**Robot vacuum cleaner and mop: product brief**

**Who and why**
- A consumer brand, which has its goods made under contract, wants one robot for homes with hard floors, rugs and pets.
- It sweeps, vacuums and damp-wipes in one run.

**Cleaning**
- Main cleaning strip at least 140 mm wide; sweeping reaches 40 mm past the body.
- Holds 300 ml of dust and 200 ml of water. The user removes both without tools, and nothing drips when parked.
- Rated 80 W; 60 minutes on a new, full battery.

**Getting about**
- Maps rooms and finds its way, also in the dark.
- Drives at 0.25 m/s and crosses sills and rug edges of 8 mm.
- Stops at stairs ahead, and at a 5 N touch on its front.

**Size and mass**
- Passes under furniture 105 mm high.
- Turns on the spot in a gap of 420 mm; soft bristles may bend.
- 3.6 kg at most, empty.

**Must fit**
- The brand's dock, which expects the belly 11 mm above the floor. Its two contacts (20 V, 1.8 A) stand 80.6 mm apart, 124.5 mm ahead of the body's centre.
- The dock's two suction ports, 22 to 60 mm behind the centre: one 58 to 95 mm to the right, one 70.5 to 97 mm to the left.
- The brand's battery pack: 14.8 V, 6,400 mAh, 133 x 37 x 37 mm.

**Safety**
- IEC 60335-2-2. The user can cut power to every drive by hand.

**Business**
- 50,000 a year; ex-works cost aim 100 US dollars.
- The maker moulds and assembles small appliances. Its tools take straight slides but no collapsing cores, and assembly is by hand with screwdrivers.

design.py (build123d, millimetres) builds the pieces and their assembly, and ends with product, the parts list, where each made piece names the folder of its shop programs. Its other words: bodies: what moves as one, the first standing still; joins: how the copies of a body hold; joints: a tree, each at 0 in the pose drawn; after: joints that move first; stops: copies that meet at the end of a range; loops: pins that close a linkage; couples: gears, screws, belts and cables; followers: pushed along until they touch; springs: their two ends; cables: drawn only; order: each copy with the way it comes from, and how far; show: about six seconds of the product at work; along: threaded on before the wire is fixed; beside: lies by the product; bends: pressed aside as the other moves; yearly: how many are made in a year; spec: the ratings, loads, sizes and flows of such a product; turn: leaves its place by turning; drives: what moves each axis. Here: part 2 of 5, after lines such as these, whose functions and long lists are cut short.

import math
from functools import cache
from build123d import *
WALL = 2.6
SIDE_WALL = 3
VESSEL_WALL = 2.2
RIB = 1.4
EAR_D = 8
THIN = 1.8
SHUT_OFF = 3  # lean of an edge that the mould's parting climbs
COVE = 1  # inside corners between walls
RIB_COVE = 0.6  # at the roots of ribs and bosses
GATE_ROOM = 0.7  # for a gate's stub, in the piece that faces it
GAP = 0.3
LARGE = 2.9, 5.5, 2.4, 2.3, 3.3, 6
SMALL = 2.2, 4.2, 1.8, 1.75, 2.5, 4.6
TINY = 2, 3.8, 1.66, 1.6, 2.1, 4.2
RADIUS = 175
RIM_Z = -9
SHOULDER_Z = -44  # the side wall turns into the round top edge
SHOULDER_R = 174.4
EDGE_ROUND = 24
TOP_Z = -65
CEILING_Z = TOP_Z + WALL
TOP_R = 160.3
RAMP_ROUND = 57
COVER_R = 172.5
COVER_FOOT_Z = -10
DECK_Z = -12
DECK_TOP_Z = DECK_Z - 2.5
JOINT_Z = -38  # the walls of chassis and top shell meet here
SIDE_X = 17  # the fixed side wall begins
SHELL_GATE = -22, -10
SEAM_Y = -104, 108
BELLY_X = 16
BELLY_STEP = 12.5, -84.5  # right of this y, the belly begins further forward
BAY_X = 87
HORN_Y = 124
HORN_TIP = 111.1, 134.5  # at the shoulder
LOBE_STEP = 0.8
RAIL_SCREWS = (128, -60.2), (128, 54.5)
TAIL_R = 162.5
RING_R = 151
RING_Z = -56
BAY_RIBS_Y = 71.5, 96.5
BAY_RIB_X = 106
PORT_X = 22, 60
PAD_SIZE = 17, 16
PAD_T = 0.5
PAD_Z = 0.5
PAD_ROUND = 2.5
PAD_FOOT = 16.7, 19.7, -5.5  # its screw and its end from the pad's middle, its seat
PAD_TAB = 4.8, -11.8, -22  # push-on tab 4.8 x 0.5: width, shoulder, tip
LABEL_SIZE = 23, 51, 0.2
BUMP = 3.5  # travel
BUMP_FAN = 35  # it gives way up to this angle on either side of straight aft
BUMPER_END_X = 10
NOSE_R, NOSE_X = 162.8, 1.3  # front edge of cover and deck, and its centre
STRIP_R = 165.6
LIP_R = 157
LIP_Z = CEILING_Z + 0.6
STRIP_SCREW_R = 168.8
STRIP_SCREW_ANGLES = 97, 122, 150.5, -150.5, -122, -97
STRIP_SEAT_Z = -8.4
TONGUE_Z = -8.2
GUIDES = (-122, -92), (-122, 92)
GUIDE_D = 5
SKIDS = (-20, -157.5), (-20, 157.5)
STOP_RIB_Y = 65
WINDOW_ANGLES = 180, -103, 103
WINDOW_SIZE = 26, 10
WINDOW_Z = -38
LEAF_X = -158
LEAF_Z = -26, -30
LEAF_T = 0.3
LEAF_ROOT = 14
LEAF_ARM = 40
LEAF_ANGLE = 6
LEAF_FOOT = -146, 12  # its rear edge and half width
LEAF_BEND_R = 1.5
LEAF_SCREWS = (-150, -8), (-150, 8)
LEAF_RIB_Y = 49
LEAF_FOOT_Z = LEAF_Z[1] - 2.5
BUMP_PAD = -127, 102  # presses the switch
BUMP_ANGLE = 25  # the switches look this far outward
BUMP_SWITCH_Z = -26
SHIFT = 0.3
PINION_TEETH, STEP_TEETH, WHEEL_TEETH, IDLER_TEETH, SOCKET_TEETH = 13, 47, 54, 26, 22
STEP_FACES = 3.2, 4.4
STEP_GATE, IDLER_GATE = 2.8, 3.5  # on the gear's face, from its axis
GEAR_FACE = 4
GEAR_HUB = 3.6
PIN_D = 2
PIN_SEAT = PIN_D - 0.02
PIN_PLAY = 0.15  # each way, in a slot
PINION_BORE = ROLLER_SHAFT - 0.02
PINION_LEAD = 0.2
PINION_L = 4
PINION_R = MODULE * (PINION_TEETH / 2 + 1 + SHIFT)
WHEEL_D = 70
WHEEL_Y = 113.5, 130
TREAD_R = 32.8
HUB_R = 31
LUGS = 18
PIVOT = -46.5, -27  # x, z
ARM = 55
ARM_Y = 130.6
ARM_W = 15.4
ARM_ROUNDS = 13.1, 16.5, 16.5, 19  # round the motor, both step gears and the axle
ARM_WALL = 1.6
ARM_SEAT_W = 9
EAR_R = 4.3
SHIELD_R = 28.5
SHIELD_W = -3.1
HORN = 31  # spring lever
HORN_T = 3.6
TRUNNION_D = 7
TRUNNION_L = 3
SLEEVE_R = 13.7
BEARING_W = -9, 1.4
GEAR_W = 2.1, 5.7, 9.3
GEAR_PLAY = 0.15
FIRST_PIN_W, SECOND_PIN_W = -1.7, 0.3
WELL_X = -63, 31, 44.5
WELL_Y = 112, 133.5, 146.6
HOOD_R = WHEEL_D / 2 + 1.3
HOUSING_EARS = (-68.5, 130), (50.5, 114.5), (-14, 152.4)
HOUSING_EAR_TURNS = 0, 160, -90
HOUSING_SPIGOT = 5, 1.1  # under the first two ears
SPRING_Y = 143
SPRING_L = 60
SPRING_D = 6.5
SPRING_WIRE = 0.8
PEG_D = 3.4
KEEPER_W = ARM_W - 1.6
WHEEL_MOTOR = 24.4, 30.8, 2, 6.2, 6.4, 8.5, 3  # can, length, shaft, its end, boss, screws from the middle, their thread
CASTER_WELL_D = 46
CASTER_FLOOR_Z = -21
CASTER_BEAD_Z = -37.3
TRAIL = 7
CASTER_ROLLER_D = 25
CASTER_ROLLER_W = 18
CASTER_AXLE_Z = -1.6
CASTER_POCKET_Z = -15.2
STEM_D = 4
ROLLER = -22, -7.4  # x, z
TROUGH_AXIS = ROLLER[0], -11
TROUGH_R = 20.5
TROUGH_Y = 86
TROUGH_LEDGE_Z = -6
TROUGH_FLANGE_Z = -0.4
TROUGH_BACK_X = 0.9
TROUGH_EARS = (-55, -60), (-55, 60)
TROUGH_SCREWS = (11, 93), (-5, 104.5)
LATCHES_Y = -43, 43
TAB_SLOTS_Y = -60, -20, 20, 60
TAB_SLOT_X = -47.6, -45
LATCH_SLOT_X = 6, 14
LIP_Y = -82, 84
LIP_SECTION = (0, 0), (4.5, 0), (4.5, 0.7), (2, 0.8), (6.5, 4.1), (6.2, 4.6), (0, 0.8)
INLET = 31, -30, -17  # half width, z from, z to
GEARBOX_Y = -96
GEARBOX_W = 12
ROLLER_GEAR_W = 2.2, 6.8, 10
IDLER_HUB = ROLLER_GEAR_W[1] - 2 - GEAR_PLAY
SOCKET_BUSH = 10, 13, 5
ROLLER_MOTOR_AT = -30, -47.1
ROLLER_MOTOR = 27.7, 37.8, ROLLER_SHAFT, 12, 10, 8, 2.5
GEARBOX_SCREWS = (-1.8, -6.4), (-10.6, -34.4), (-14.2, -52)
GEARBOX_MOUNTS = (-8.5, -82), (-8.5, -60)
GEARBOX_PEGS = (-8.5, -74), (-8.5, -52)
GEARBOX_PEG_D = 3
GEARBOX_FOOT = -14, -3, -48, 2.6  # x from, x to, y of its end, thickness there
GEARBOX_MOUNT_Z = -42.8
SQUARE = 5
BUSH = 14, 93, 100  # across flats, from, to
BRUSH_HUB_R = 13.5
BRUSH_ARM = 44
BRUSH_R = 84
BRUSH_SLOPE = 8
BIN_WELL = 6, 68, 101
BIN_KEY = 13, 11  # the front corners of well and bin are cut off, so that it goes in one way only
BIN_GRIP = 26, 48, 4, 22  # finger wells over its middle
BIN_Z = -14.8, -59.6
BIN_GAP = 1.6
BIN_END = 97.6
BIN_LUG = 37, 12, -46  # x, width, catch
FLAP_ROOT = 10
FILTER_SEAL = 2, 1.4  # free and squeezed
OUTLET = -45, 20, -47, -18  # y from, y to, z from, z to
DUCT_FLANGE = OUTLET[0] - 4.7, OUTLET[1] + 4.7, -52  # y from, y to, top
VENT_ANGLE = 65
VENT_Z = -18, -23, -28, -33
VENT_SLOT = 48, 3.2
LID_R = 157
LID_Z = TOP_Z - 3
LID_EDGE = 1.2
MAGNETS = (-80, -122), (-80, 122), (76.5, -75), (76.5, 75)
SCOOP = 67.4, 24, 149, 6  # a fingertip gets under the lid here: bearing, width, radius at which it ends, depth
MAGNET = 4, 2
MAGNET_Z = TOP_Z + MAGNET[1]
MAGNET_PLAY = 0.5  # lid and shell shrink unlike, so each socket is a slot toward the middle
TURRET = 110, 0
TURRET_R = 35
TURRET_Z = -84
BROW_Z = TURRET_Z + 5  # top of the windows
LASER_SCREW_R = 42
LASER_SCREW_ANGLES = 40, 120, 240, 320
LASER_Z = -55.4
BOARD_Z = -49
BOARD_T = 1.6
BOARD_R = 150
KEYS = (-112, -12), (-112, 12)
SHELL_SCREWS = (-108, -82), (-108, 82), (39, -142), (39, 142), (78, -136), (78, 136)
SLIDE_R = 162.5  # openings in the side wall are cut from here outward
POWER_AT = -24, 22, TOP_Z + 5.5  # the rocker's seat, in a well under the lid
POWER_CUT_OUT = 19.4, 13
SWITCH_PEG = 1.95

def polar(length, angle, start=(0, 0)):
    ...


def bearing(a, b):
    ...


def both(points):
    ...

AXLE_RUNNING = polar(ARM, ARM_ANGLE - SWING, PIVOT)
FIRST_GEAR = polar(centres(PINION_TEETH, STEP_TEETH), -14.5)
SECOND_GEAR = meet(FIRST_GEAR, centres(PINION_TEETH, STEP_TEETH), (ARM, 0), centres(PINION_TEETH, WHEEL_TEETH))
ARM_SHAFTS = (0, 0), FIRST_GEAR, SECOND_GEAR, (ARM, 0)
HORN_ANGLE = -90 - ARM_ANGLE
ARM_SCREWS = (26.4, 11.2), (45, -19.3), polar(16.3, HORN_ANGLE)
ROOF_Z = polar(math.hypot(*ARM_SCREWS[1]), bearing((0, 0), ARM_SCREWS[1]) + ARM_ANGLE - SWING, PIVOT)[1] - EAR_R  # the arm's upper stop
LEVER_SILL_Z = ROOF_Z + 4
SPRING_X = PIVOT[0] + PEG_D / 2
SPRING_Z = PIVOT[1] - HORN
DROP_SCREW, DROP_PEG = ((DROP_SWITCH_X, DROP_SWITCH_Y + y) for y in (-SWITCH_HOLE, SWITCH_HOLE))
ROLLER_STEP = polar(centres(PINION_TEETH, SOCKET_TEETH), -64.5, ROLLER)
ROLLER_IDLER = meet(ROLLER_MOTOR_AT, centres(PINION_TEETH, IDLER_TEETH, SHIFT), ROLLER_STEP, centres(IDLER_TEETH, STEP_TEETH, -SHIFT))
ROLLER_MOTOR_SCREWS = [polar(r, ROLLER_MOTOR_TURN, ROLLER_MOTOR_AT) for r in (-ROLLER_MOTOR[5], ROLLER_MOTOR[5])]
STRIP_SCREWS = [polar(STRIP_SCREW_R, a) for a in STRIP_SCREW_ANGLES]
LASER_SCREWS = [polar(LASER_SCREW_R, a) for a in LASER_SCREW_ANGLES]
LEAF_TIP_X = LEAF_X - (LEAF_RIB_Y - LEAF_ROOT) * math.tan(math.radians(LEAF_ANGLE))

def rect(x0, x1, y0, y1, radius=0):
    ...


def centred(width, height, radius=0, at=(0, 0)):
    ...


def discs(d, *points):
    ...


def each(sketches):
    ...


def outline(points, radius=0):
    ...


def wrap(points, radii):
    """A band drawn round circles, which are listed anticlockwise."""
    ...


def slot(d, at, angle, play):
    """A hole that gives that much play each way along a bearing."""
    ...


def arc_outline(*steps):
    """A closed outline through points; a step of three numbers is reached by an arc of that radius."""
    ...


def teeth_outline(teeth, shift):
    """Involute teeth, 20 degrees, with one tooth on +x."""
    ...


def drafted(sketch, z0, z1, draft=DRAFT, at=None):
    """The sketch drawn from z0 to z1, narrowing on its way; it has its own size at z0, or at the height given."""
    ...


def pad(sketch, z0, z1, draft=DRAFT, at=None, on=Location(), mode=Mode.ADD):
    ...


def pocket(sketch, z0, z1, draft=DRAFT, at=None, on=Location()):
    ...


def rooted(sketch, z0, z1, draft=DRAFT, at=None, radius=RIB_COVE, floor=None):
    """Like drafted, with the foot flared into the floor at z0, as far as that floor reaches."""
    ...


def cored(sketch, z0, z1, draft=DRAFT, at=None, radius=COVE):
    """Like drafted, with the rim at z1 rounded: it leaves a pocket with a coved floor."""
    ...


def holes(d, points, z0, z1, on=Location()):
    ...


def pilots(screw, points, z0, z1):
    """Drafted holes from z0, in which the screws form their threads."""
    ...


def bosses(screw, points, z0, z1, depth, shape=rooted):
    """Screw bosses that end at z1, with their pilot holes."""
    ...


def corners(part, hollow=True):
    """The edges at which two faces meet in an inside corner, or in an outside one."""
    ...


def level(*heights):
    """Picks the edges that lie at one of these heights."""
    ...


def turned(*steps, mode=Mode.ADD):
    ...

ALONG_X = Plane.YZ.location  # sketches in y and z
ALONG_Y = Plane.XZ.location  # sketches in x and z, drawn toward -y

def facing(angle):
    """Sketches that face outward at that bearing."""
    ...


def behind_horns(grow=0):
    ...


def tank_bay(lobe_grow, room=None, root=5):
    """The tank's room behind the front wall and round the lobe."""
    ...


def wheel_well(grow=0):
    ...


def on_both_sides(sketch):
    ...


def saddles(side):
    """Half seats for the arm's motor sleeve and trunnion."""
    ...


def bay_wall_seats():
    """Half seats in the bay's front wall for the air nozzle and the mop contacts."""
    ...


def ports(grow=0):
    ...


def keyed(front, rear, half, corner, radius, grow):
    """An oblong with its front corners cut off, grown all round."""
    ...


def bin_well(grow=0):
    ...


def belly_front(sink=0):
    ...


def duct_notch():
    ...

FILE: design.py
def side_section(sink, z):
    """Top edge and side wall, sunk by that much, from the height z to the rim."""
    radius = EDGE_ROUND - sink
    foot = SHOULDER_R - EDGE_ROUND + math.sqrt(radius**2 - (z - SHOULDER_Z) ** 2)
    return (foot, z), (SHOULDER_R - sink, SHOULDER_Z, -radius), (RADIUS - sink, RIM_Z)


def vent_slots():
    return each(centred(*VENT_SLOT, 1.4, (0, z)) for z in VENT_Z)


def switch_well(wall=0):
    return centred(27 + 2 * wall, 21 + 2 * wall, 2 + wall, POWER_AT[:2])


def scoop(wall=0):
    angle, width, end, _ = SCOOP
    return Rot(0, 0, angle) * rect(end - wall, RADIUS + 15, -width / 2 - wall, width / 2 + wall, 8 + wall)


def window_opening(angle):
    """A window's outline, and the frame that it is cut in: straight ahead or to the side."""
    square = 90 * round(angle / 90)
    return centred(WINDOW_SIZE[0] + 0.2, WINDOW_SIZE[1], 2.3, (polar(SHOULDER_R - SIDE_WALL / 2, angle - square)[1], WINDOW_Z)), facing(square)


def keypad_outline(grow=0):
    return wrap([(x, 1.4 * y) for x, y in KEYS], [9 + grow] * 2)


def keypad_pegs():
    return [(KEYS[0][0], y) for y in (-31, 31)]


def ring_rib():
    """Over the tank; its outer edge is bevelled to lead that in."""
    with BuildPart() as rib:
        inner, outer = RING_R, RING_R + 2
        foot = (inner, CEILING_Z + RIB_COVE), (inner - RIB_COVE, CEILING_Z, RIB_COVE), (outer + RIB_COVE, CEILING_Z), (outer, CEILING_Z + RIB_COVE, RIB_COVE)
        turned(*foot, (outer - 0.07, RING_Z - 0.8), (inner + 0.9, RING_Z), (inner + 0.07, RING_Z))
        pad(rect(BAY_X, 200, -HORN_Y, HORN_Y), CEILING_Z, RING_Z, mode=Mode.INTERSECT)
    return rib.part


def bumper_room():
    """The side wall's front edges lean aft"""
    edge = SIDE_X + (RIM_Z - TOP_Z) * math.tan(math.radians(SHUT_OFF))
    return drafted(rect(-250, edge, -250, 250) - discs(2 * TOP_R), TOP_Z, RIM_Z, SHUT_OFF)


def horn_facets():
    """They taper away from the rim to the shoulder, so that the horns' edges lean"""
    x, y = HORN_TIP
    return drafted(on_both_sides(rect(x, x + 3, y - 2, y + 2)), RIM_Z, SHOULDER_Z, SHUT_OFF, at=SHOULDER_Z)


def collar_notch():
    return drafted(duct_notch(), JOINT_Z, DUCT_FLANGE[2] - 0.4, SHUT_OFF, at=DUCT_FLANGE[2])


def make_top_shell():
    collar = LOBE_STEP + 0.2
    with BuildPart() as room:
        turned((0, CEILING_Z), *side_section(SIDE_WALL, CEILING_Z), (0, RIM_Z))
        add(rooted(tank_bay(collar - 1.7, behind_horns(1.7), 6.7), CEILING_Z, RIM_Z, at=COVER_FOOT_Z, radius=COVE), mode=Mode.SUBTRACT)
        pocket(on_both_sides(rect(HORN_TIP[0] - 5, RADIUS, HORN_Y + 5, RADIUS)), CEILING_Z, RIM_Z, at=RIM_Z)  # fills the horns' tips
        add(rooted(switch_well(2.2), CEILING_Z, POWER_AT[2] + 2.2, radius=COVE), mode=Mode.SUBTRACT)
        add(rooted(scoop(2.2), CEILING_Z, TOP_Z + SCOOP[3] + 2.2, radius=COVE), mode=Mode.SUBTRACT)
    with BuildPart() as tank_room:
        pad(tank_bay(collar, behind_horns()), RIM_Z, TOP_Z - 1, at=COVER_FOOT_Z)
        holes(2 * TAIL_R, [(0, 0)], RIM_Z, TOP_Z - 1)
        add(cored(tank_bay(collar, behind_horns()), RIM_Z, CEILING_Z, at=COVER_FOOT_Z))
    with BuildPart() as shell:
        turned((0, TOP_Z), *side_section(0, TOP_Z), (0, RIM_Z))
        add([room.part, tank_room.part], mode=Mode.SUBTRACT)
        add(bumper_room() + horn_facets(), mode=Mode.SUBTRACT)
        pocket(rect(BAY_X - 6, 170, -HORN_Y, HORN_Y) + rect(BAY_X - 6, BAY_X - 0.3, -HORN_Y - 5, HORN_Y + 5), RIM_Z, JOINT_Z, at=COVER_FOOT_Z)
        pocket(discs(2 * (COVER_R + 0.2)), RIM_Z, COVER_FOOT_Z, 0)
        # ribs over the tank bay
        add(ring_rib())
        ribs = Sketch() + [rect(BAY_X, 150, y - 0.6, y + 0.6) for y in BAY_RIBS_Y] + rect(BAY_RIB_X - 0.6, BAY_RIB_X + 0.6, BAY_RIBS_Y[0], HORN_Y)
        pad(on_both_sides(ribs & discs(2 * RING_R - 3)), CEILING_Z, CEILING_Z + 3, 0)
        # bin collar, ribs over the board, and cups for the lid's magnets
        add(rooted(bin_well(2.2), CEILING_Z, JOINT_Z, at=JOINT_Z, radius=COVE))
        crosswise = [rect(x, x + RIB, y0, y1) for x, y0, y1 in ((-135, -RADIUS, RADIUS), (-94, -RADIUS, RADIUS), (-52, -48, 100))]
        lengthwise = [rect(x, BIN_WELL[0] - 1, y - RIB / 2, y + RIB / 2) for x, y in ((-RADIUS, -46), (-52, 0), (-RADIUS, 46))]
        pad((Sketch() + crosswise + lengthwise) & discs(2 * BOARD_R - 4), CEILING_Z, CEILING_Z + 2.8, 0)
        pad(discs(MAGNET[0] + 6, *MAGNETS), CEILING_Z, MAGNET_Z + MAGNET[1] + 1.4)
        pocket(bin_well(0.25), TOP_Z, JOINT_Z, at=JOINT_Z)
        add(collar_notch(), mode=Mode.SUBTRACT)
        pocket(scoop(), TOP_Z, TOP_Z + SCOOP[3])
        pocket(each(slot(MAGNET[0] + 3, at, bearing((0, 0), at), MAGNET_PLAY) for at in MAGNETS), TOP_Z, MAGNET_Z, 0)
        holes(MAGNET[0] + 0.1, MAGNETS, TOP_Z, MAGNET_Z + MAGNET[1])
        # turret and keypad openings, screw bosses
        holes(2 * TURRET_R + 5, [TURRET], TOP_Z, CEILING_Z)
        bosses(SMALL, [(TURRET[0] + x, y) for x, y in LASER_SCREWS], CEILING_Z, LASER_Z - 0.2, 8.2, drafted)
        pocket(keypad_outline(GAP), TOP_Z, CEILING_Z, 0)
        pad(discs(3, *keypad_pegs()), CEILING_Z, CEILING_Z + 3, 0)
        pad(each(centred(3, 6, 0, (x, y - math.copysign(4, y))) for x, y in RAIL_SCREWS), CEILING_Z, JOINT_Z - 1, at=JOINT_Z)
        bosses(LARGE, SHELL_SCREWS + RAIL_SCREWS, CEILING_Z, JOINT_Z, 11.5)
        # exhaust grille in the left side, and the well of the power switch
        pocket(vent_slots(), RADIUS + 1, SLIDE_R, 0, on=facing(VENT_ANGLE))
        pocket(switch_well(), TOP_Z, POWER_AT[2])
        pocket(centred(*POWER_CUT_OUT, 0, POWER_AT[:2]), POWER_AT[2], POWER_AT[2] + 2.2, 0)
        add(bay_wall_seats(), mode=Mode.SUBTRACT)
    return shell.part


def make_lid():
    with BuildPart() as lid:
        pad(discs(2 * LID_R), TOP_Z, LID_Z, 0)
        chamfer(lid.faces().sort_by(Axis.Z)[0].edges(), LID_EDGE)
        pocket(discs(2 * TURRET_R + 4, TURRET) + keypad_outline(GAP), TOP_Z, LID_Z, 0)
        pad(discs(MAGNET[0] + 2.6, *MAGNETS), TOP_Z, MAGNET_Z - 0.1, 0)
        holes(MAGNET[0] + 0.1, MAGNETS, MAGNET_Z, TOP_Z)
        pocket(discs(12, SHELL_GATE), TOP_Z, TOP_Z - GATE_ROOM, 60)  # clears the stub of the shell's gate
    return lid.part


def make_keypad():
    with BuildPart() as keypad:
        pad(keypad_outline(), CEILING_Z, LID_Z, 3)
        pad(wrap(keypad_pegs(), [4] * 2) + keypad_outline(2), CEILING_Z, CEILING_Z + 1.2, 0)
        pocket(keypad_outline(-1.4), CEILING_Z + 1.2, LID_Z + 1.3, 3)
        pad(discs(4, *KEYS), LID_Z + 1.3, BOARD_Z - BOARD_T - 5.2, 1.5)
        holes(2.7, keypad_pegs(), CEILING_Z, CEILING_Z + 1.2)
    return keypad.part


def pillars(inside, outside, width):
    """Between the laser's windows, from inside to outside of the cap's radius."""
    return each(Rot(0, 0, a) * rect(TURRET_R + inside, TURRET_R + outside, -width / 2, width / 2) for a in LASER_SCREW_ANGLES)


def make_turret_cap():
    foot = CEILING_Z + 1.6
    with BuildPart() as collar:
        pad(discs(2 * TURRET_R + 4.6), foot, TOP_Z, at=CEILING_Z)
        pocket(discs(2 * TURRET_R + 1.6), foot, TOP_Z)
    with BuildPart() as cap:
        pad(discs(2 * TURRET_R), BROW_Z, TURRET_Z)
        pad(discs(2 * TURRET_R), foot, BROW_Z, SHUT_OFF, at=BROW_Z)
        pocket(discs(2 * TURRET_R - 2 * THIN), foot, TURRET_Z + THIN, at=BROW_Z)
        pocket(discs(2 * TURRET_R + 4) - pillars(-5, 5, 5), foot, BROW_Z)
        pad(pillars(-1, 1.6, 4.4), foot, TURRET_Z + 1)
        pad(pillars(-4, -1, 4.4), TURRET_Z + THIN, foot, at=foot)
        add(collar.part)
        pad(each(wrap([polar(TURRET_R + 4.5, a), polar(LASER_SCREW_R, a)], [3.6, 4.2]) for a in LASER_SCREW_ANGLES), CEILING_Z, CEILING_Z + 3)
        pad(discs(7.6, *LASER_SCREWS), CEILING_Z, LASER_Z)
        pocket(discs(SMALL[5] + 0.4, *LASER_SCREWS), CEILING_Z, LASER_Z)
    return cap.part


# Bumper
def behind_bumper():
    """The bumper's ends lean, parallel to the shell's edges"""
    return drafted(rect(BUMPER_END_X, 250, -250, 250), RIM_Z, LIP_Z, SHUT_OFF)


def make_bumper():
    lip = LIP_Z
    inner = side_section(SIDE_WALL, lip + THIN)
    with BuildPart() as skin:
        turned((0, lip), *side_section(0, lip), (0, RIM_Z))
    with BuildPart() as room:
        turned((0, lip + THIN), *inner, (0, RIM_Z))
        # bosses for the strip, and ribs that the spring and the switches bear on
        ties = each(Rot(0, 0, a) * rect(STRIP_SCREW_R, RADIUS, -0.6, 0.6) for a in STRIP_SCREW_ANGLES)
        pocket(discs(2 * SMALL[0], *STRIP_SCREWS) + ties, lip, COVER_FOOT_Z, 0.5, at=COVER_FOOT_Z)
        pocket(on_both_sides(rect(-RADIUS, LEAF_TIP_X, LEAF_RIB_Y - 1.2, LEAF_RIB_Y)), lip, LEAF_Z[0] + 1, 0.5, at=LEAF_Z[0] - 3)
        anvil = Pos(*BUMP_PAD) * Rot(0, 0, -BUMP_ANGLE) * (rect(-20, 0, -0.7, 0.7) + rect(-RIB, 0, -4.5, 4.5))
        pocket(on_both_sides(anvil), lip, BUMP_SWITCH_Z + 1, 0.5, at=BUMP_SWITCH_Z - 3)
        # ribs that meet the deck's edge at the end of the travel, and take the blow off the tongues
        stop = rect(-RADIUS, 0, STOP_RIB_Y, STOP_RIB_Y + RIB) - discs(2 * NOSE_R + 0.1, (NOSE_X - BUMP, 0))
        pocket(on_both_sides(stop), lip, DECK_Z + 1, 0.5, at=DECK_TOP_Z)
    with BuildPart() as bumper:
        add(skin.part)
        add(room.part, mode=Mode.SUBTRACT)
        holes(2 * LIP_R, [(0, 0)], lip, lip + THIN)
        add(behind_bumper(), mode=Mode.SUBTRACT)
        holes(2 * COVER_R + 0.2, [(0, 0)], RIM_Z, COVER_FOOT_Z)
        pilots(SMALL, STRIP_SCREWS, COVER_FOOT_Z, COVER_FOOT_Z - 9)
        for angle in WINDOW_ANGLES:
            opening, frame = window_opening(angle)
            pocket(opening, RADIUS + 1, SLIDE_R, 0, on=frame)
    return bumper.part


def guide_slot():
    """The spring draws the pin into the slot's point, which centres the bumper; a hit from the side rides up its flank."""
    with BuildSketch() as sketch:
        add(arc_outline((0, 0), polar(BUMP, 180 - BUMP_FAN), (*polar(BUMP, 180 + BUMP_FAN), -BUMP)))
        offset(amount=GUIDE_D / 2 + 0.02)
    return sketch.sketch


def make_bumper_strip():
    (x, y), (skid_x, skid_y) = GUIDES[1], SKIDS[1]
    with BuildPart() as strip:
        turned((STRIP_R, COVER_FOOT_Z), (COVER_R, COVER_FOOT_Z), (COVER_R, -8.8), (STRIP_R + 0.1, -5.8, -RAMP_ROUND))
        pocket(rect(BUMPER_END_X, 200, -200, 200), 0, COVER_FOOT_Z)
        # tongues that carry the bumper; slots in the front pair end its travel, and the rear pair is free to swing
        flared = outline([(x - 40, y - 32), (x - 8, y - 8), (x + 7, y - 8), (x + 7, y + 36), (x - 40, y + 36)], 3)
        tongues = flared + rect(skid_x - 9, skid_x + 6, skid_y - 6, RADIUS, 3)
        pad(on_both_sides(tongues & discs(2 * STRIP_R + 1)), COVER_FOOT_Z, TONGUE_Z, 0)
        pocket(each(Pos(*guide) * guide_slot() for guide in GUIDES), COVER_FOOT_Z, TONGUE_Z, 0)
        holes(SMALL[1] + 0.4, STRIP_SCREWS, 0, STRIP_SEAT_Z)
        holes(SMALL[4], STRIP_SCREWS, 0, COVER_FOOT_Z)
    return strip.part


def make_bumper_window():
    """Infrared window; z points outward from the wall's outer face."""
    centre = 0, -SHOULDER_R
    with BuildPart() as window:
        pad(centred(WINDOW_SIZE[0] + 3, WINDOW_SIZE[1] + 3, 3), -SIDE_WALL - 2, 0, 0)
        pad(discs(2 * (SHOULDER_R - SIDE_WALL), centre), -10, 10, 0, on=ALONG_Y, mode=Mode.INTERSECT)
        pad(centred(WINDOW_SIZE[0] - 0.2, WINDOW_SIZE[1] - 0.2, 2.4), -SIDE_WALL - 1, 0)
        pad(discs(2 * SHOULDER_R, centre) - discs(2 * (SHOULDER_R - SIDE_WALL - 1.2), centre), -10, 10, 0, on=ALONG_Y, mode=Mode.INTERSECT)
    return window.part


def bent_strip(points, thickness, radius):
    """The edge of a strip that runs through the points on its middle, with that inner radius at each bend."""
    with BuildSketch() as sketch:
        with BuildLine():
            FilletPolyline(*points, radius=radius + thickness / 2)
        trace(line_width=thickness)
    return sketch.sketch


def make_bumper_spring():
    tip = polar(LEAF_ARM, 90 + LEAF_ANGLE, (LEAF_X, LEAF_ROOT))
    with BuildPart() as leaf:
        pad(bent_strip([(tip[0], -tip[1]), (LEAF_X, -LEAF_ROOT), (LEAF_X, LEAF_ROOT), tip], LEAF_T, LEAF_BEND_R), *LEAF_Z, 0)
        foot_z = LEAF_FOOT_Z - LEAF_T / 2
        pad(bent_strip([(LEAF_X, LEAF_Z[1]), (LEAF_X, foot_z), (LEAF_FOOT[0], foot_z)], LEAF_T, LEAF_BEND_R), -LEAF_FOOT[1], LEAF_FOOT[1], 0, on=ALONG_Y)
        holes(SMALL[4], LEAF_SCREWS, LEAF_FOOT_Z + 1, LEAF_FOOT_Z - 1)
    return leaf.part


def make_charging_pad():
    """One leg ends in a foot for a screw, and the other in a tab that stands up through the deck"""
    (screw, toe, seat), (tab, shoulder, tip) = PAD_FOOT, PAD_TAB
    side, top, foot, half = (PAD_SIZE[1] - PAD_T) / 2, PAD_Z - PAD_T / 2, seat + PAD_T / 2, PAD_SIZE[0] / 2 - PAD_ROUND
    with BuildPart() as contact:
        pad(bent_strip([(-side, tip), (-side, top), (side, top), (side, foot), (toe, foot)], PAD_T, PAD_T), -half, half, 0, on=ALONG_X)
        pad(centred(PAD_SIZE[0], PAD_SIZE[1] - 4 * PAD_T, PAD_ROUND), PAD_Z - PAD_T, PAD_Z, 0)
        pocket(centred(20, 20) - centred(tab, 20), shoulder, tip, 0)
        holes(SMALL[4], [(0, screw)], seat, seat + PAD_T)
    return contact.part


def make_label():
    with BuildPart() as label:
        pad(centred(*LABEL_SIZE[:2], 1.5), 0, LABEL_SIZE[2], 0)
    return label.part


# Gears
@cache
def make_step_gear():
    wheel, pinion = STEP_FACES
    with BuildPart() as gear:
        pad(teeth_outline(STEP_TEETH, -SHIFT), 0, wheel, 0)
        web = discs(22) - discs(10.4)
        add([*drafted(web, 0, 0.7, 30), *drafted(web, wheel, wheel - 0.7, 30)], mode=Mode.SUBTRACT)
        pad(teeth_outline(PINION_TEETH, SHIFT), wheel, wheel + pinion, 0)
        holes(PIN_D + 0.15, [(0, 0)], 0, wheel + pinion)
    return gear.part


def gate_track(at, radius=STEP_GATE):
    """Where the stub of a gear's gate goes round."""
    return discs(2 * radius + 2, at) - discs(2 * radius - 2, at)


def make_wheel_gear():
    with BuildPart() as gear:
        pad(teeth_outline(WHEEL_TEETH, -SHIFT), 0, GEAR_FACE, 0)
        web = discs(26) - discs(9)
        add([*drafted(web, 0, 1, 30), *drafted(web, GEAR_FACE, GEAR_FACE - 1, 30)], mode=Mode.SUBTRACT)
        pad(discs(8), 0, -GEAR_HUB, 1)
        holes(3.45, [(0, 0)], -GEAR_HUB, GEAR_FACE)
    return gear.part


def make_idler_gear():
    with BuildPart() as gear:
        pad(teeth_outline(IDLER_TEETH, 0), 0, STEP_FACES[0], 0)
        pad(discs(5.4), 0, -IDLER_HUB, 1)  # a long, greased bore bears both meshes
        holes(PIN_D + 0.15, [(0, 0)], -IDLER_HUB, STEP_FACES[0])
    return gear.part

def make_drive_socket():
    """Last gear of the roller drive; its hub takes the roller's square end"""
    with BuildPart() as gear:
        pad(teeth_outline(SOCKET_TEETH, -SHIFT), 0, GEAR_FACE, 0)
        pad(discs(9.8), 0, -6.3, 0.5)
        pocket(centred(SQUARE + 0.25, SQUARE + 0.25, 0.5), -6.3, -0.9, 4, at=-0.9)  # flared, so that the roller swings in and out
        pocket(discs(4), GEAR_FACE, 0.8, 1)
    return gear.part


def make_wheel_pinion():
    with BuildPart() as gear:
        pad(teeth_outline(PINION_TEETH, SHIFT), 0, PINION_L, 0)
        holes(WHEEL_MOTOR[2] - 0.08, [(0, 0)], 0, PINION_L)
        pocket(discs(WHEEL_MOTOR[2] + 0.4), 0, 0.5, 30)
    return gear.part


def make_roller_pinion():
    """Pressed on while the rear end of the motor's shaft is backed"""
    bore = PINION_BORE / 2
    with BuildPart() as gear:
        turned((bore + PINION_LEAD, 0), (PINION_R, 0), (PINION_R, PINION_L), (bore, PINION_L), (bore, PINION_LEAD))
        pad(teeth_outline(PINION_TEETH, SHIFT), 0, PINION_L, 0, mode=Mode.INTERSECT)
    return gear.part


# Drive wheels: the right arm lies in x and y with z outboard, and the left one is its mirror image
@cache
def arm_outline(grow=0):
    return wrap(ARM_SHAFTS, [r + grow for r in ARM_ROUNDS])


def arm_face():
    return arm_outline() + discs(2 * EAR_R, *ARM_SCREWS[1:])


@cache
def make_right_arm_plate():
    axle, shield, (inner, outer) = (ARM, 0), SHIELD_W, BEARING_W
    sleeve_end = WELL_Y[0] - THIN - ARM_Y
    with BuildPart() as plate:
        pad(arm_face() + discs(2 * SLEEVE_R + 1.6), 0, THIN)
        # hair shield inside the wheel's rim
        pad(discs(2 * SHIELD_R, axle), shield, shield + 1.5, 0)
        pad(arm_face() & discs(2 * SHIELD_R, axle), shield + 1.5, 0, 0)
        pocket(arm_outline(-ARM_WALL - 0.2) & discs(2 * SHIELD_R - 4, axle), THIN, shield + 1.5, 1)
        # motor sleeve, which is the inner pivot
        add(rooted(discs(2 * SLEEVE_R + 1.6), 0, sleeve_end + THIN + 0.4, 0.8, radius=THIN / 2, floor=arm_face()))
        pad(discs(2 * SLEEVE_R), sleeve_end + THIN + 0.4, sleeve_end, 1)
        add(cored(discs(WHEEL_MOTOR[0] + 0.15), sleeve_end, 0, 0.8, at=0, radius=THIN / 2), mode=Mode.SUBTRACT)
        holes(WHEEL_MOTOR[4] + 0.1, [(0, 0)], 0, THIN)
        holes(WHEEL_MOTOR[6] + 0.3, both([(0, WHEEL_MOTOR[5])]), 0, THIN)
        # bearing seats, gear posts and screw bosses
        add(rooted(discs(12.6, axle), shield, inner, radius=THIN / 2))
        add(rooted(discs(12.6, axle), shield + 1.5, outer + 4, radius=THIN / 2))
        pad(discs(5, SECOND_GEAR), shield + 1.5, GEAR_W[1] - GEAR_PLAY)
        pad(discs(4.4, FIRST_GEAR), GEAR_W[0] - GEAR_PLAY, FIRST_PIN_W - 1.1)
        pad(discs(5, *ARM_SCREWS), 0, ARM_SEAT_W, at=ARM_SEAT_W)
        pad(discs(5, ARM_SCREWS[1]), shield + 1.5, 0, at=ARM_SEAT_W)
        for mouth, inward in (inner, 1), (outer + 4, -1):
            holes(8.96, [axle], mouth, mouth + 4 * inward)
            pocket(discs(9.6, axle), mouth, mouth + 1.5 * inward, 15)
        pocket(discs(7.6, axle), inner + 4, outer, 1)
        for shaft, floor in (FIRST_GEAR, FIRST_PIN_W), (SECOND_GEAR, SECOND_PIN_W):
            holes(PIN_SEAT, [shaft], GEAR_W[1], floor)
        pilots(SMALL, ARM_SCREWS, ARM_SEAT_W, 1)
    return plate.part


def at_peg():
    return Pos(*polar(HORN, HORN_ANGLE)) * Rot(0, 0, HORN_ANGLE - 90)


def under_keeper():
    """A leaning flat on lever and peg, up to the nose that keeps the spring on"""
    return [at_peg() * block for block in drafted(rect(PEG_D / 2 - 0.3, 5, -2, 2), THIN - 1, KEEPER_W, SHUT_OFF, at=KEEPER_W)]


@cache
def make_right_arm_case():
    floor, peg = ARM_W - THIN, polar(HORN, HORN_ANGLE)
    with BuildPart() as case:
        pad(arm_outline(), THIN, ARM_W)
        fillet(case.faces().sort_by(Axis.Z)[-1].edges(), 2.8)
        pad(discs(2 * EAR_R, *ARM_SCREWS[1:]), THIN, ARM_SEAT_W + 3)
        # lever for the spring and the drop switch, and the outer pivot
        pad(wrap([polar(18, HORN_ANGLE), peg], [HORN_T / 2] * 2), THIN, 10)
        pad(discs(PEG_D, peg), 10, ARM_W - 0.2, at=SPRING_Y - ARM_Y)
        pad(rect(0, 2.6, -0.9, 0.9, 0.5), KEEPER_W, ARM_W - 0.2, 0, on=at_peg())  # keeps the hook on
        add(under_keeper(), mode=Mode.SUBTRACT)
        pad(discs(TRUNNION_D), ARM_W, ARM_W + TRUNNION_L, 0)
        add(cored(arm_outline(-ARM_WALL), THIN, floor, radius=ARM_WALL / 2), mode=Mode.SUBTRACT)
        pad(discs(6.6, ARM_SCREWS[0]) + discs(7.4, *ARM_SCREWS[1:]), floor, ARM_SEAT_W, at=ARM_SEAT_W)
        for shaft, w in (FIRST_GEAR, GEAR_W[0]), (SECOND_GEAR, GEAR_W[1]):
            thrust = w + sum(STEP_FACES) + GEAR_PLAY
            pad(discs(5, shaft), floor, thrust)
            pocket(gate_track(shaft), thrust, thrust + GATE_ROOM - GEAR_PLAY, 10)
        pocket(discs(5.6, *ARM_SCREWS), THIN, ARM_SEAT_W, at=ARM_SEAT_W)
        pocket(discs(SMALL[1] + 0.3, *ARM_SCREWS), ARM_W, ARM_SEAT_W + THIN, at=ARM_SEAT_W)
        holes(SMALL[4], ARM_SCREWS, ARM_SEAT_W, ARM_W)
        holes(PIN_D + 0.05, [FIRST_GEAR, SECOND_GEAR], ARM_SEAT_W, 14.4)
        holes(3.6, [(0, 0)], floor, ARM_W + 1.6)
    return case.part


def mirrored(part):
    with BuildPart() as other_hand:
        add(part)
        mirror(about=Plane.XZ, mode=Mode.REPLACE)
    return other_hand.part


def make_left_arm_plate():
    return mirrored(make_right_arm_plate())


def make_left_arm_case():
    return mirrored(make_right_arm_case())


def wheel_hood(grow):
    """The arch over the tyre in its running height."""
    with BuildPart() as hood:
        pad(rect(-30, WELL_X[2] + grow, WELL_Y[0] - grow, WHEEL_Y[1] + 1.4 + grow, 1.5), PIVOT[1], TOP_Z)
        pad(discs(2 * (HOOD_R + grow), AXLE_RUNNING), -100, -150, 0, on=ALONG_Y, mode=Mode.INTERSECT)
    return hood.part


def housing_room():
    (d, depth), (near, far) = HOUSING_SPIGOT, HOUSING_EARS[:2]
    seats = discs(d + 0.1, near) + slot(d + 0.1, far, bearing(near, far), 0.3)
    return [*cored(wheel_well(), PIVOT[1], ROOF_Z, radius=THIN / 2), wheel_hood(0), *saddles(1), *drafted(seats, PIVOT[1], PIVOT[1] - depth - 0.03, 0)]


def lever_slot():
    """Its sides lean, and its rear end stops the drop."""
    [slot_room] = drafted(rect(-100, 0, ARM_Y + 1, WELL_Y[2] - 0.3), ROOF_Z - THIN - 1, LEVER_SILL_Z, SHUT_OFF, at=LEVER_SILL_Z)
    return slot_room.split(Plane.YZ.offset(PIVOT[0] + HORN_T / 2 + 0.03), Keep.BOTTOM)


@cache
def make_left_wheel_housing():
    roof, post = ROOF_Z - THIN, (SPRING_X + SPRING_L + 2.2, SPRING_Y)
    with BuildPart() as housing:
        pad(wheel_well(THIN), PIVOT[1], roof)
        add(wheel_hood(THIN))
        fillet(corners(housing).filter_by(level(roof)), THIN / 2)
        pad(each(wrap([ear, polar(4, a, ear)], [EAR_D / 2] * 2) for ear, a in zip(HOUSING_EARS, HOUSING_EAR_TURNS)), PIVOT[1], PIVOT[1] - WALL, 0)
        add(housing_room(), mode=Mode.SUBTRACT)
        add(lever_slot(), mode=Mode.SUBTRACT)
        pocket(rect(-4, 20, WHEEL_Y[0] + 1, WHEEL_Y[1] - 1, 2), TOP_Z, ROOF_Z, 0)
        pad(discs(4.4, post), roof, CEILING_Z + 0.5, at=SPRING_Z)  # the top shell keeps the hook on
        pad(rect(post[0], post[0] + 8, SPRING_Y - 0.8, SPRING_Y + 0.8), roof, SPRING_Z + 2)
        pad(discs(SWITCH_PEG, DROP_PEG), roof, roof - 3, 0)
        pad(discs(TINY[5], DROP_SCREW), ROOF_Z, ROOF_Z + 3, 0)
        holes(TINY[3], [DROP_SCREW], roof, ROOF_Z + 3)
        holes(LARGE[4], HOUSING_EARS, PIVOT[1], PIVOT[1] - WALL)
    return housing.part


def make_right_wheel_housing():
    return mirrored(make_left_wheel_housing())


WHEEL_W = WHEEL_Y[1] - WHEEL_Y[0]
HUB_BOSS_W = ARM_Y + BEARING_W[0] - WHEEL_Y[0]


@cache
def make_wheel_hub():
    """z runs outboard from the flat inner face."""
    with BuildPart() as hub:
        pad(discs(2 * HUB_R), WHEEL_W, 0)
        add(cored(discs(2 * (HUB_R - THIN)), WHEEL_W, 2), mode=Mode.SUBTRACT)
        add(rooted(each(Rot(0, 0, a) * rect(4, HUB_R - 1.2, -0.6, 0.6) for a in range(0, 360, 60)), 2, 6))
        add(rooted(discs(9.4), 2, HUB_BOSS_W - 0.5, radius=COVE))
        holes(7, [(0, 0)], 0, 1)
        holes(4.94, [(0, 0)], 0, HUB_BOSS_W)
    return hub.part


def make_tyre():
    with BuildPart() as tyre:
        for row in (0, 1):
            lugs = [polar(r, 360 / LUGS * (k + row / 2) + a) for k in range(LUGS) for r, a in ((TREAD_R, -5.4), (WHEEL_D / 2, -4.2), (WHEEL_D / 2, 4.2), (TREAD_R, 5.4))]
            pad(outline(lugs), WHEEL_W / 2, WHEEL_W * row)
        pocket(discs(2 * HUB_R), WHEEL_W, 0)
    return tyre.part


AXLE_STEPS = (6.5, 1), (5, HUB_BOSS_W), (3.99, ARM_Y + 5.6 - WHEEL_Y[0]), (3.5, ARM_Y + 13 - WHEEL_Y[0])  # diameter, up to


def axle_profile():
    (head, a), (hub, b), (journal, c), (seat, d) = [(size / 2, z) for size, z in AXLE_STEPS]
    return (0, 0), (head - 0.3, 0), (head, 0.3), (head, a), (hub, a), (hub, b), (journal, b), (journal, c - 0.3), (seat, c), (seat, d - 0.3), (seat - 0.3, d), (0, d)


def make_wheel_axle():
    """Knurled in the hub and in the wheel gear."""
    with BuildPart() as axle:
        turned(*axle_profile())
    return axle.part


def make_wheel_spring():
    with BuildPart() as spring:
        pad(discs(SPRING_D) - discs(SPRING_D - 2 * SPRING_WIRE), 0, SPRING_L, 0)
    return spring.part


# Caster, about its swivel axis, with the roller trailing toward -y
def caster_pocket(grow=0):
    reach = CASTER_ROLLER_W / 2 + 0.5 + grow
    return discs(CASTER_ROLLER_D + 1.4 + 2 * grow, (0, -TRAIL)) & rect(-reach, reach, -30, 30)


def caster_dome(sink):
    radius, foot = CASTER_WELL_D / 2 - 0.9 - sink, CASTER_FLOOR_Z + 1.5
    return (0, 3.6 - sink), (13.5, 1.9 - sink), (radius - 0.15, -7.5, 9.6 - sink), (radius, foot), (0, foot)


def make_caster_cup():
    with BuildPart() as room:
        turned(*caster_dome(THIN))
        add(rooted(caster_pocket(1.6), 2, CASTER_POCKET_Z - THIN, at=4, radius=4), mode=Mode.SUBTRACT)
    with BuildPart() as cup:
        turned(*caster_dome(0))
        add(room.part, mode=Mode.SUBTRACT)
        pad(discs(STEM_D + 4.4), CASTER_POCKET_Z - THIN, CASTER_FLOOR_Z + 0.05)
        add(cored(caster_pocket(), 4, CASTER_POCKET_Z, at=CASTER_AXLE_Z), mode=Mode.SUBTRACT)
        holes(STEM_D + 0.15, [(0, 0)], CASTER_POCKET_Z, CASTER_FLOOR_Z)
        holes(PIN_SEAT, [(-TRAIL, CASTER_AXLE_Z)], -12, 12, on=ALONG_X)
        holes(PIN_D + 1, [(-TRAIL, CASTER_AXLE_Z)], -25, -11.5, on=ALONG_X)
    return cup.part


def make_caster_roller():
    """A barrel about z, cored from both ends."""
    radius, half = CASTER_ROLLER_D / 2, CASTER_ROLLER_W / 2
    end = math.sqrt(radius**2 - half**2)
    with BuildPart() as roller:
        turned((0, -half), (end, -half), (end, half, -radius), (0, half))
        for way in (-1, 1):
            pocket(discs(14.4) - discs(5.4), way * half, way * 1.2, 1)
            pocket(discs(PIN_D + 0.15), way * half, 0, at=0)
    return roller.part


STEM_HEAD_Z = CASTER_POCKET_Z + 0.1
STEM_GROOVE = 3.2, STEM_HEAD_Z - CASTER_BEAD_Z - 1, STEM_HEAD_Z - CASTER_BEAD_Z + 0.9  # diameter, from, to
CASTER_STEM_L = 26
ROLLER_STEM_L = 14


def stem_profile(length):
    """A headed pin; z runs from under the head to the tip."""
    return (0, -1.1), (3.2, -1.1), (3.5, -0.8), (3.5, 0), (STEM_D / 2, 0), (STEM_D / 2, length - 0.5), (STEM_D / 2 - 0.5, length), (0, length)


def make_caster_stem():
    with BuildPart() as stem:
        turned(*stem_profile(CASTER_STEM_L))
        pocket(discs(5) - discs(STEM_GROOVE[0]), *STEM_GROOVE[1:], 0)
    return stem.part


# Roller trough and its drive
def channel(radius, y0, y1, top, axis=ROLLER):
    """Half-round about the axis, open up to the height top, with drafted sides and ends."""
    flare = (top - axis[1]) * 0.035
    left, right = polar(radius, 182, axis), polar(radius, -2, axis)
    with BuildPart() as half_round:
        shape = arc_outline((left[0] - flare - 0.03, top), left, (*right, -radius), (right[0] + flare + 0.03, top))
        pad(shape, -y0 + 1, -y1 - 1, 0, on=ALONG_Y)
        pad(rect(-60, 20, y0, y1), top, axis[1] - radius - 1, at=axis[1], mode=Mode.INTERSECT)
    return half_round.part


def hexagon(across, radius=0):
    return outline([polar(across / math.sqrt(3), a) for a in range(0, 360, 60)], radius)


def trough_rim(grow=0):
    return outline([(-49.3 - grow, -82), (-45 - grow, -91.5 - grow), (0, -91.5 - grow), (0, 107.3 + grow), (-41 - grow / 2, 107.3 + grow), (-49.3 - grow, 85)])


def foot_face(y, face):
    """Height of the roller drive's drafted foot: face 0 lies on the trough, face 1 under the screws."""
    grown = (GEARBOX_FOOT[2] - y) * math.tan(math.radians(0.5))
    return GEARBOX_MOUNT_Z - GEARBOX_FOOT[3] - grown if face else GEARBOX_MOUNT_Z + grown


def trough_hood():
    """The deck at the trough's right end, with its hump over the drive."""
    flange, front, end = TROUGH_FLANGE_Z, -2.5, SEAM_Y[0] + 0.6
    decks = rect(-42.5, ROLLER[0], front - 2, front) + rect(ROLLER[0], BELLY_STEP[0] - 0.4, flange - 2, flange)
    hump = (socket_round(1.8) + gearbox_outline(1.8)) & rect(-40, ROLLER[0], front - 2, 5) + rect(ROLLER[0], 0, flange - 2, 5)
    with BuildPart() as hood:
        pad(decks + hump - socket_round(GAP) - gearbox_outline(GAP), -end, 91.5, 0, on=ALONG_Y)
        pocket(rect(-34.5, -1.7, -92.2, -91), front - 2, 5, 0)  # the tool's halves pass each other here
        pad(rect(-42.5, -32.5, -91.5, -TROUGH_Y - 0.2), TROUGH_LEDGE_Z, front, at=front)
        pocket(discs(4.6, (-37, -88.8)), front, front - 0.2, 0)
    return hood.part


def under_hood(top):
    """The trough's right end leans away from the drive"""
    return drafted(rect(-42.5, 60, -150, -91.5), TROUGH_AXIS[1] - 14, top, SHUT_OFF, at=TROUGH_FLANGE_Z - 2)


def make_trough():
    """Screwed to the chassis, flush with the belly; the guard floats in it and follows the floor."""
    ledge, flange, (half, low, high) = TROUGH_LEDGE_Z, TROUGH_FLANGE_Z, INLET
    foot = TROUGH_BACK_X + (flange - ledge - COVE) * math.tan(math.radians(SHUT_OFF))
    with BuildPart() as rim:
        pad(trough_rim() + each(wrap([ear, (-48, ear[1])], [3.4] * 2) for ear in TROUGH_EARS), ledge - 2, ledge, 0)
        pad((trough_rim() - trough_rim(-1.5)) & rect(-60, -32, -91, 120), ledge, -2.5)
        pad(arc_outline((-1.76, ledge - 2), (TROUGH_BACK_X, ledge - 2), (foot, flange - 2 - COVE), (foot + COVE, flange - 2, COVE), (-1.7, flange - 2)), 91.5, 0.7 - SEAM_Y[1], 0, on=ALONG_Y)
        pad(rect(-1.7, BELLY_X - 0.4, -91.5, SEAM_Y[1] - 0.7) - belly_front(-0.4), flange - 2, flange, 0)
        pocket(rect(-2, 9.5, 101.8, SEAM_Y[1]), flange, ledge, 0)
        pad(rect(-40, -33.5, 97.4, 98.6) + rect(-16, -1, 100.6, 101.8), ledge, -3, 0)
        latch_slot = rect(*LATCH_SLOT_X, LATCHES_Y[1] - 6, LATCHES_Y[1] + 6) + rect(LATCH_SLOT_X[1] - 2.5, LATCH_SLOT_X[1], LATCHES_Y[1] - 8.5, LATCHES_Y[1])
        pocket(on_both_sides(latch_slot), flange, flange - 2, 0)  # the guard's latches hook in here
        holes(LARGE[4], TROUGH_EARS, ledge, ledge - 2)
        holes(SMALL[4], TROUGH_SCREWS, 0, ledge - 2)
    with BuildPart() as bed:  # takes the roller's hexagonal bearing, which two crush ribs grip
        vee = [polar((BUSH[0] + GAP) / math.sqrt(3), a, ROLLER) for a in (210, 270, 330)]
        pad(outline([(vee[0][0] - 0.1, ledge), *vee, (vee[2][0] + 0.1, ledge)]), 1 - BUSH[1], -BUSH[2] - 1, 0, on=ALONG_Y)
        pad(rect(-60, 20, 0, BUSH[2]), ledge, -20, at=-20, mode=Mode.INTERSECT)
        pocket(discs(1.6, *[(ROLLER[0] + side * (BUSH[0] / 2 + 0.7), sum(BUSH[1:]) / 2) for side in (-1, 1)]), -20, ledge, at=ROLLER[1])
    with BuildPart() as trough:
        add([channel(TROUGH_R + 2, -TROUGH_Y - 2, TROUGH_Y + 2, ledge - 0.1, TROUGH_AXIS), channel(12, -91.5, 0, ledge - 0.1), channel(13, 0, 102, ledge - 0.1)])
        # suction duct to the bin, and bosses and pegs for the drive
        duct = outline([(-half - 1.9, low - 2), (half + 1.9, low - 2), (half + 2.1, high + 2.7), (-half - 2.1, high + 2.7)])
        pad(duct, -17, BIN_WELL[0] + 1, at=BIN_WELL[0], on=ALONG_X)
        fillet(corners(trough).filter_by(lambda edge: abs(edge.center().Y) < TROUGH_Y), COVE)
        pad(rect(BIN_WELL[0] - THIN, BIN_WELL[0] + 1, -half - 5, half + 5), high + 2.2, JOINT_Z + 0.2, at=-24)
        pocket(rect(BIN_WELL[0], BIN_WELL[0] + 2, -half - 6, half + 6), JOINT_Z, ledge, 0)
        fillet(corners(trough).filter_by(lambda edge: edge.center().X > BIN_WELL[0] - 3 and edge.center().Z < high), COVE)
        for screw, peg in zip(GEARBOX_MOUNTS, GEARBOX_PEGS):
            bosses(LARGE, [screw], TROUGH_AXIS[1] - 14, foot_face(screw[1], 0) + 0.02, 11, drafted)
            pad(discs(GEARBOX_PEG_D + 1.6, peg), TROUGH_AXIS[1] - 14, foot_face(peg[1], 0) + 0.02, at=GEARBOX_MOUNT_Z)
            pad(discs(GEARBOX_PEG_D, peg), foot_face(peg[1], 0) + 0.02, GEARBOX_MOUNT_Z - GEARBOX_FOOT[3], 0)
        at_drive = corners(trough).filter_by(lambda edge: -TROUGH_Y < edge.center().Y < -half - 10)
        fillet(at_drive.filter_by(lambda edge: edge.center().Z > JOINT_Z), RIB_COVE)
        add(rim.part)
        under_ledge = corners(trough).filter_by(lambda edge: edge.center().X < -1 and edge.center().Z < ledge - 1.9)
        fillet(under_ledge.filter_by(lambda edge: edge.center().Y > TROUGH_Y or edge.center().Y > -TROUGH_Y and level(ledge - 2)(edge)), COVE)
        pocket(each(rect(*TAB_SLOT_X, y - 7, y + 7) for y in TAB_SLOTS_Y), ledge, ledge - 2 - COVE, 0)
        hollow = channel(TROUGH_R, -TROUGH_Y, TROUGH_Y, 0, TROUGH_AXIS)
        seats = [hollow.fillet(0.8, corners(hollow, hollow=False) - hollow.edges().filter_by(level(0))), channel(10, -93, 0, 0), channel(11, 0, BUSH[1], 0), bed.part]
        add(seats + under_hood(flange - 2), mode=Mode.SUBTRACT)
        add(trough_hood())
        pocket(rect(-half, half, low, high, 3), BIN_WELL[0] + 1, ROLLER[0], at=BIN_WELL[0], on=ALONG_X)
    return trough.part


def make_trough_lip():
    """Soft flap along the trough's rear edge, which seals on the floating guard and presses it down; z runs along it."""
    with BuildPart() as lip:
        pad(outline(LIP_SECTION), 0, LIP_Y[1] - LIP_Y[0], 0)
    return lip.part


@cache
def gearbox_outline(grow=0):
    rounds = (ROLLER_STEP, 16.4), (ROLLER_IDLER, 10.3), (ROLLER_MOTOR_AT, 12.4)
    return Sketch() + [discs(2 * (r + grow), at) for at, r in rounds]


def socket_round(grow=0):
    return discs(17.6 + 2 * grow, ROLLER)


def gearbox_face():
    return gearbox_outline() + discs(6.4, *GEARBOX_SCREWS[:2]) + wrap([GEARBOX_SCREWS[2], ROLLER_MOTOR_AT], [3.2] * 2)


def on_foot(points):
    return [(x, GEARBOX_Y - y) for x, y in points]


def make_gear_plate():
    """Inner half of the roller drive, in the robot's x and z"""
    x0, x1, end, thick = GEARBOX_FOOT
    foot = rect(x0, x1, GEARBOX_MOUNT_Z - thick, GEARBOX_MOUNT_Z)
    with BuildPart() as plate:
        pad(gearbox_face() + socket_round() + rect(-20, x1 + 1, GEARBOX_SCREWS[2][1], -28), 0, 2, 0)
        pad(discs(24, ROLLER_MOTOR_AT) + discs(5, ROLLER_IDLER, ROLLER_STEP), 0, -2.2, 0)
        pad(discs(SOCKET_BUSH[1] + 3.6, ROLLER), 0, -4)
        pad(foot, 0, GEARBOX_Y - end, 0.5, at=GEARBOX_Y - end)
        pocket(discs(SOCKET_BUSH[1], ROLLER), 2, 2 - SOCKET_BUSH[2], 0.55)
        holes(SOCKET_BUSH[0] + 0.6, [ROLLER], -4, 2)
        pocket(discs(ROLLER_MOTOR[4] + 0.15, ROLLER_MOTOR_AT), -2.2, 2)
        holes(ROLLER_MOTOR[6] + 0.3, ROLLER_MOTOR_SCREWS, -2.2, 2)
        holes(5.4, ROLLER_MOTOR_SCREWS, 0, 2)
        holes(PIN_SEAT, [ROLLER_STEP, ROLLER_IDLER], 2, -1)
        pocket(gate_track(ROLLER_STEP), 2, 2 - GATE_ROOM + GEAR_PLAY, 10)
        holes(SMALL[4], GEARBOX_SCREWS, 0, 2)
        for d, points in (LARGE[4], GEARBOX_MOUNTS), (GEARBOX_PEG_D + 0.1, GEARBOX_PEGS):
            holes(d, on_foot(points), -GEARBOX_MOUNT_Z - 1, -GEARBOX_MOUNT_Z + 4, on=ALONG_Y)
    return plate.part


def make_gear_cover():
    thrust = ROLLER_GEAR_W[0] + GEAR_FACE + GEAR_PLAY  # keeps the socket off the step gear
    with BuildPart() as cover:
        pad(gearbox_face(), 2, GEARBOX_W)
        pad(socket_round(), 2, thrust + RIB)
        add(cored(gearbox_outline(-RIB), 2, GEARBOX_W - THIN, radius=RIB / 2), mode=Mode.SUBTRACT)
        pocket(socket_round(-RIB), 2, thrust)
        pocket(discs(PIN_D + 0.05, ROLLER_STEP) + slot(PIN_D + 0.05, ROLLER_IDLER, bearing(ROLLER_STEP, ROLLER_IDLER), PIN_PLAY), 2, GEARBOX_W - 0.9, 0)
        pocket(gate_track(ROLLER_IDLER, IDLER_GATE), GEARBOX_W - THIN, GEARBOX_W - THIN + GATE_ROOM - GEAR_PLAY, 10)
        pilots(SMALL, GEARBOX_SCREWS, 2, GEARBOX_W)
    return cover.part


# Side brush, about its axis
def brush_arms():
    return [Rot(0, 0, a) * Pos(10, 0, 0.3) * Rot(0, -BRUSH_SLOPE, 0) for a in (0, 120, 240)]


TUFT_ROOT = BRUSH_ARM - 18


def make_side_brush():
    with BuildPart() as brush:
        turned((0, 6), (5.5, 6), (BRUSH_HUB_R - 0.1, -1.5, 9), (BRUSH_HUB_R, -6), (0, -6))
        for arm in brush_arms():
            pad(outline([(0, -2.8), (BRUSH_ARM - 10, -2.5), (BRUSH_ARM - 10, 2.5), (0, 2.8)]), -1.5, 1.5, 0, on=arm)
            pocket(rect(TUFT_ROOT, BRUSH_ARM, -1.5, 1.5), -0.6, 0.6, 0, on=arm)
        turned((5.4, 3.4), (BRUSH_HUB_R - 2.3, -2, 7), (BRUSH_HUB_R - 2.1, -6), (5.2, -6), mode=Mode.SUBTRACT)
        pocket(centred(SQUARE + 0.2, SQUARE + 0.2), -6, 1.4, at=1.4)
        holes(6.8, [(0, 0)], 6, 3.4)
        holes(3.3, [(0, 0)], 6, 0)
    return brush.part


def make_bristle_tuft():
    """Nylon bristles that fan out from the end of an arm, in seven bundles"""
    mouth = BRUSH_ARM - 10
    with BuildPart() as tuft:
        pad(rect(TUFT_ROOT, mouth + 3, -1.5, 1.5), -0.6, 0.6, 0)
        for layer, spread in ((-0.3, (-3, -1, 1, 3)), (0.3, (-2, 0, 2))):
            rays = each(Pos(mouth, 0.36 * k) * Rot(0, 0, 1.25 * k) * rect(1, BRUSH_R - BRUSH_ARM - abs(k) / 2, -0.32, 0.32) for k in spread)
            pad(rays, -0.28, 0.28, 0, on=Pos(mouth, 0, layer) * Rot(0, -4 * layer, 0) * Pos(-mouth, 0, 0))
    return tuft.part


# Dust bin and air path
FILTER = 10, 72, 39  # depth, width, height
FILTER_Y = (OUTLET[0] + OUTLET[1]) / 2
BIN_FLOOR_Z = BIN_Z[0] - VESSEL_WALL
BIN_INLET = INLET[0] - 1, INLET[1], INLET[2] - 2.5
BIN_REAR_X = BIN_WELL[1] - BIN_GAP - VESSEL_WALL
FILTER_X = BIN_REAR_X - FILTER_SEAL[1] - FILTER[0]
FILTER_TOP_Z = BIN_FLOOR_Z - FILTER[2]


def bin_outline(sink=0):
    return keyed(BIN_WELL[0] + BIN_GAP, BIN_WELL[1] - BIN_GAP, BIN_END, BIN_KEY[1], 4.4, -sink)


def at_bin_ends(width, y0, y1):
    return on_both_sides(rect(BIN_LUG[0] - width / 2, BIN_LUG[0] + width / 2, BIN_END + y0, BIN_END + y1))


def bin_inlet(grow=0):
    return rect(-BIN_INLET[0] - grow, BIN_INLET[0] + grow, BIN_INLET[1] - grow, BIN_INLET[2] + grow, 3)


def bin_outlet(grow=0):
    return rect(OUTLET[0] + 1 - grow, OUTLET[1] - 1 + grow, OUTLET[2] - grow, OUTLET[3] - 2 + grow, 2)


def clear_of_filter(point):
    """Inside the bin, but not where the filter and its seal sit."""
    return abs(point.Y) < BIN_END - 1 and (point.X < FILTER_X - 2.5 or abs(point.Y - FILTER_Y) > FILTER[1] / 2 + 1)


def beside_lugs():
    """The room that each lug lies in, with leaning sides."""
    _, width, catch = BIN_LUG
    return drafted(at_bin_ends(width, -1, 3), BIN_Z[1], catch, SHUT_OFF, at=catch)


def loop_windows():
    _, width, catch = BIN_LUG
    return drafted(at_bin_ends(width + 0.8, 0.7, 3), BIN_Z[1] - VESSEL_WALL, catch + 0.2, SHUT_OFF, at=catch)


def make_dust_bin():
    x, width, catch = BIN_LUG
    ramp = outline([(BIN_END - 1, BIN_Z[1]), (BIN_END + 0.3, BIN_Z[1]), (BIN_END + 1.6, catch - 1), (BIN_END + 1.6, catch), (BIN_END - 1, catch)])
    with BuildPart() as lugs:  # the lid's loops ride down these ramps and catch under them
        pad(ramp + ramp.mirror(Plane.YZ), x - width, x + width, 0, on=ALONG_X)
        add(Part() + beside_lugs(), mode=Mode.INTERSECT)
    with BuildPart() as dust_bin:
        pad(bin_outline(), BIN_Z[1], BIN_Z[0], at=BIN_Z[0])
        add(lugs.part)
        pocket(bin_outline(VESSEL_WALL), BIN_Z[1], BIN_FLOOR_Z, at=BIN_Z[0])
        # guides of the filter
        half = FILTER[1] / 2 + 0.1
        seat = rect(FILTER_X - 0.05, 80, FILTER_Y - half, FILTER_Y + half) + rect(0, 80, FILTER_Y - half + 3, FILTER_Y + half - 3)
        guides = rect(FILTER_X - 1.9, BIN_REAR_X + 1.2, FILTER_Y - half - 1.8, FILTER_Y + half + 1.8) - seat
        pad(guides, BIN_FLOOR_Z, FILTER_TOP_Z + 2, 0.5)
        # chimney, which keeps the dirt from falling back through the inlet
        flue = rect(0, 21, -BIN_INLET[0] - 1.5, BIN_INLET[0] + 1.5)
        pad(rect(BIN_WELL[0] + BIN_GAP + 0.6, 22.8, -BIN_INLET[0] - 3.3, BIN_INLET[0] + 3.3) - flue, BIN_FLOOR_Z, JOINT_Z, 0.5)
        fillet(corners(dust_bin).filter_by(lambda edge: clear_of_filter(edge.center())), COVE)
        pocket(ports(-4) & rect(PORT_X[0] + FLAP_ROOT, PORT_X[1], -RADIUS, RADIUS), BIN_Z[0], BIN_FLOOR_Z, 0)
        pocket(bin_inlet(), BIN_WELL[0], BIN_WELL[0] + 5, 0, on=ALONG_X)
        pocket(bin_outlet(), BIN_WELL[1], BIN_REAR_X - 1, 0, on=ALONG_X)
    return dust_bin.part


def make_bin_lid():
    """Two loops snap it on; its tongue makes a labyrinth, which the suction draws shut."""
    top, (_, lug, catch) = BIN_Z[1] - VESSEL_WALL, BIN_LUG
    x0, x1, y0, y1 = BIN_GRIP
    with BuildPart() as lid:
        pad(bin_outline(-0.45), BIN_Z[1], top, 0)
        pad(bin_outline(VESSEL_WALL - 0.3) - bin_outline(VESSEL_WALL + 1.2), BIN_Z[1], BIN_Z[1] + 3)
        pad(at_bin_ends(lug + 8, 0, 2.3), BIN_Z[1], top, 0)
        pad(at_bin_ends(lug + 8, 0.6, 2.3), BIN_Z[1], catch + 3.7)
        chamfer([e for e in lid.edges().group_by(Axis.Z)[-1].filter_by(Axis.X) if abs(e.center().Y) < BIN_END + 1], 0.8)
        add(loop_windows(), mode=Mode.SUBTRACT)
        pad(on_both_sides(rect(x0 - 1.6, x1 + 1.6, y0 - 1.6, y1 + 1.6, 6.6)), BIN_Z[1], top + 13.6, 2, at=top)  # finger wells
        pocket(on_both_sides(rect(*BIN_GRIP, 5)), top, top + 12, 2)
        # one rib holds the filter down, and the other wedges it against its seal
        pad(rect(FILTER_X + 4, FILTER_X + 5.5, FILTER_Y - 25, FILTER_Y + 25), BIN_Z[1], FILTER_TOP_Z - 0.1)
        wedge = [(FILTER_X + x, z) for x, z in ((-1.8, BIN_Z[1]), (0.44, BIN_Z[1]), (0.37, FILTER_TOP_Z + 1.5), (-0.6, FILTER_TOP_Z + 4), (-1.7, FILTER_TOP_Z + 4))]
        pad(outline(wedge), -FILTER_Y - 20, -FILTER_Y + 20, 0, on=ALONG_Y)
    return lid.part


def flat(sketch, thickness):
    with BuildPart() as sheet:
        pad(sketch, 0, thickness, 0)
    return sheet.part


def inlet_gasket_outline():
    return rect(-INLET[0] - 4, INLET[0] + 4, INLET[1] - 4.5, INLET[2] + 2.2, 3) - bin_inlet()


def outlet_gasket_outline():
    return rect(OUTLET[0] - 4, OUTLET[1] + 4, OUTLET[2] - 4, OUTLET[3] + 3, 3) - rect(OUTLET[0], OUTLET[1], OUTLET[2], OUTLET[3] - 1.5, 2)
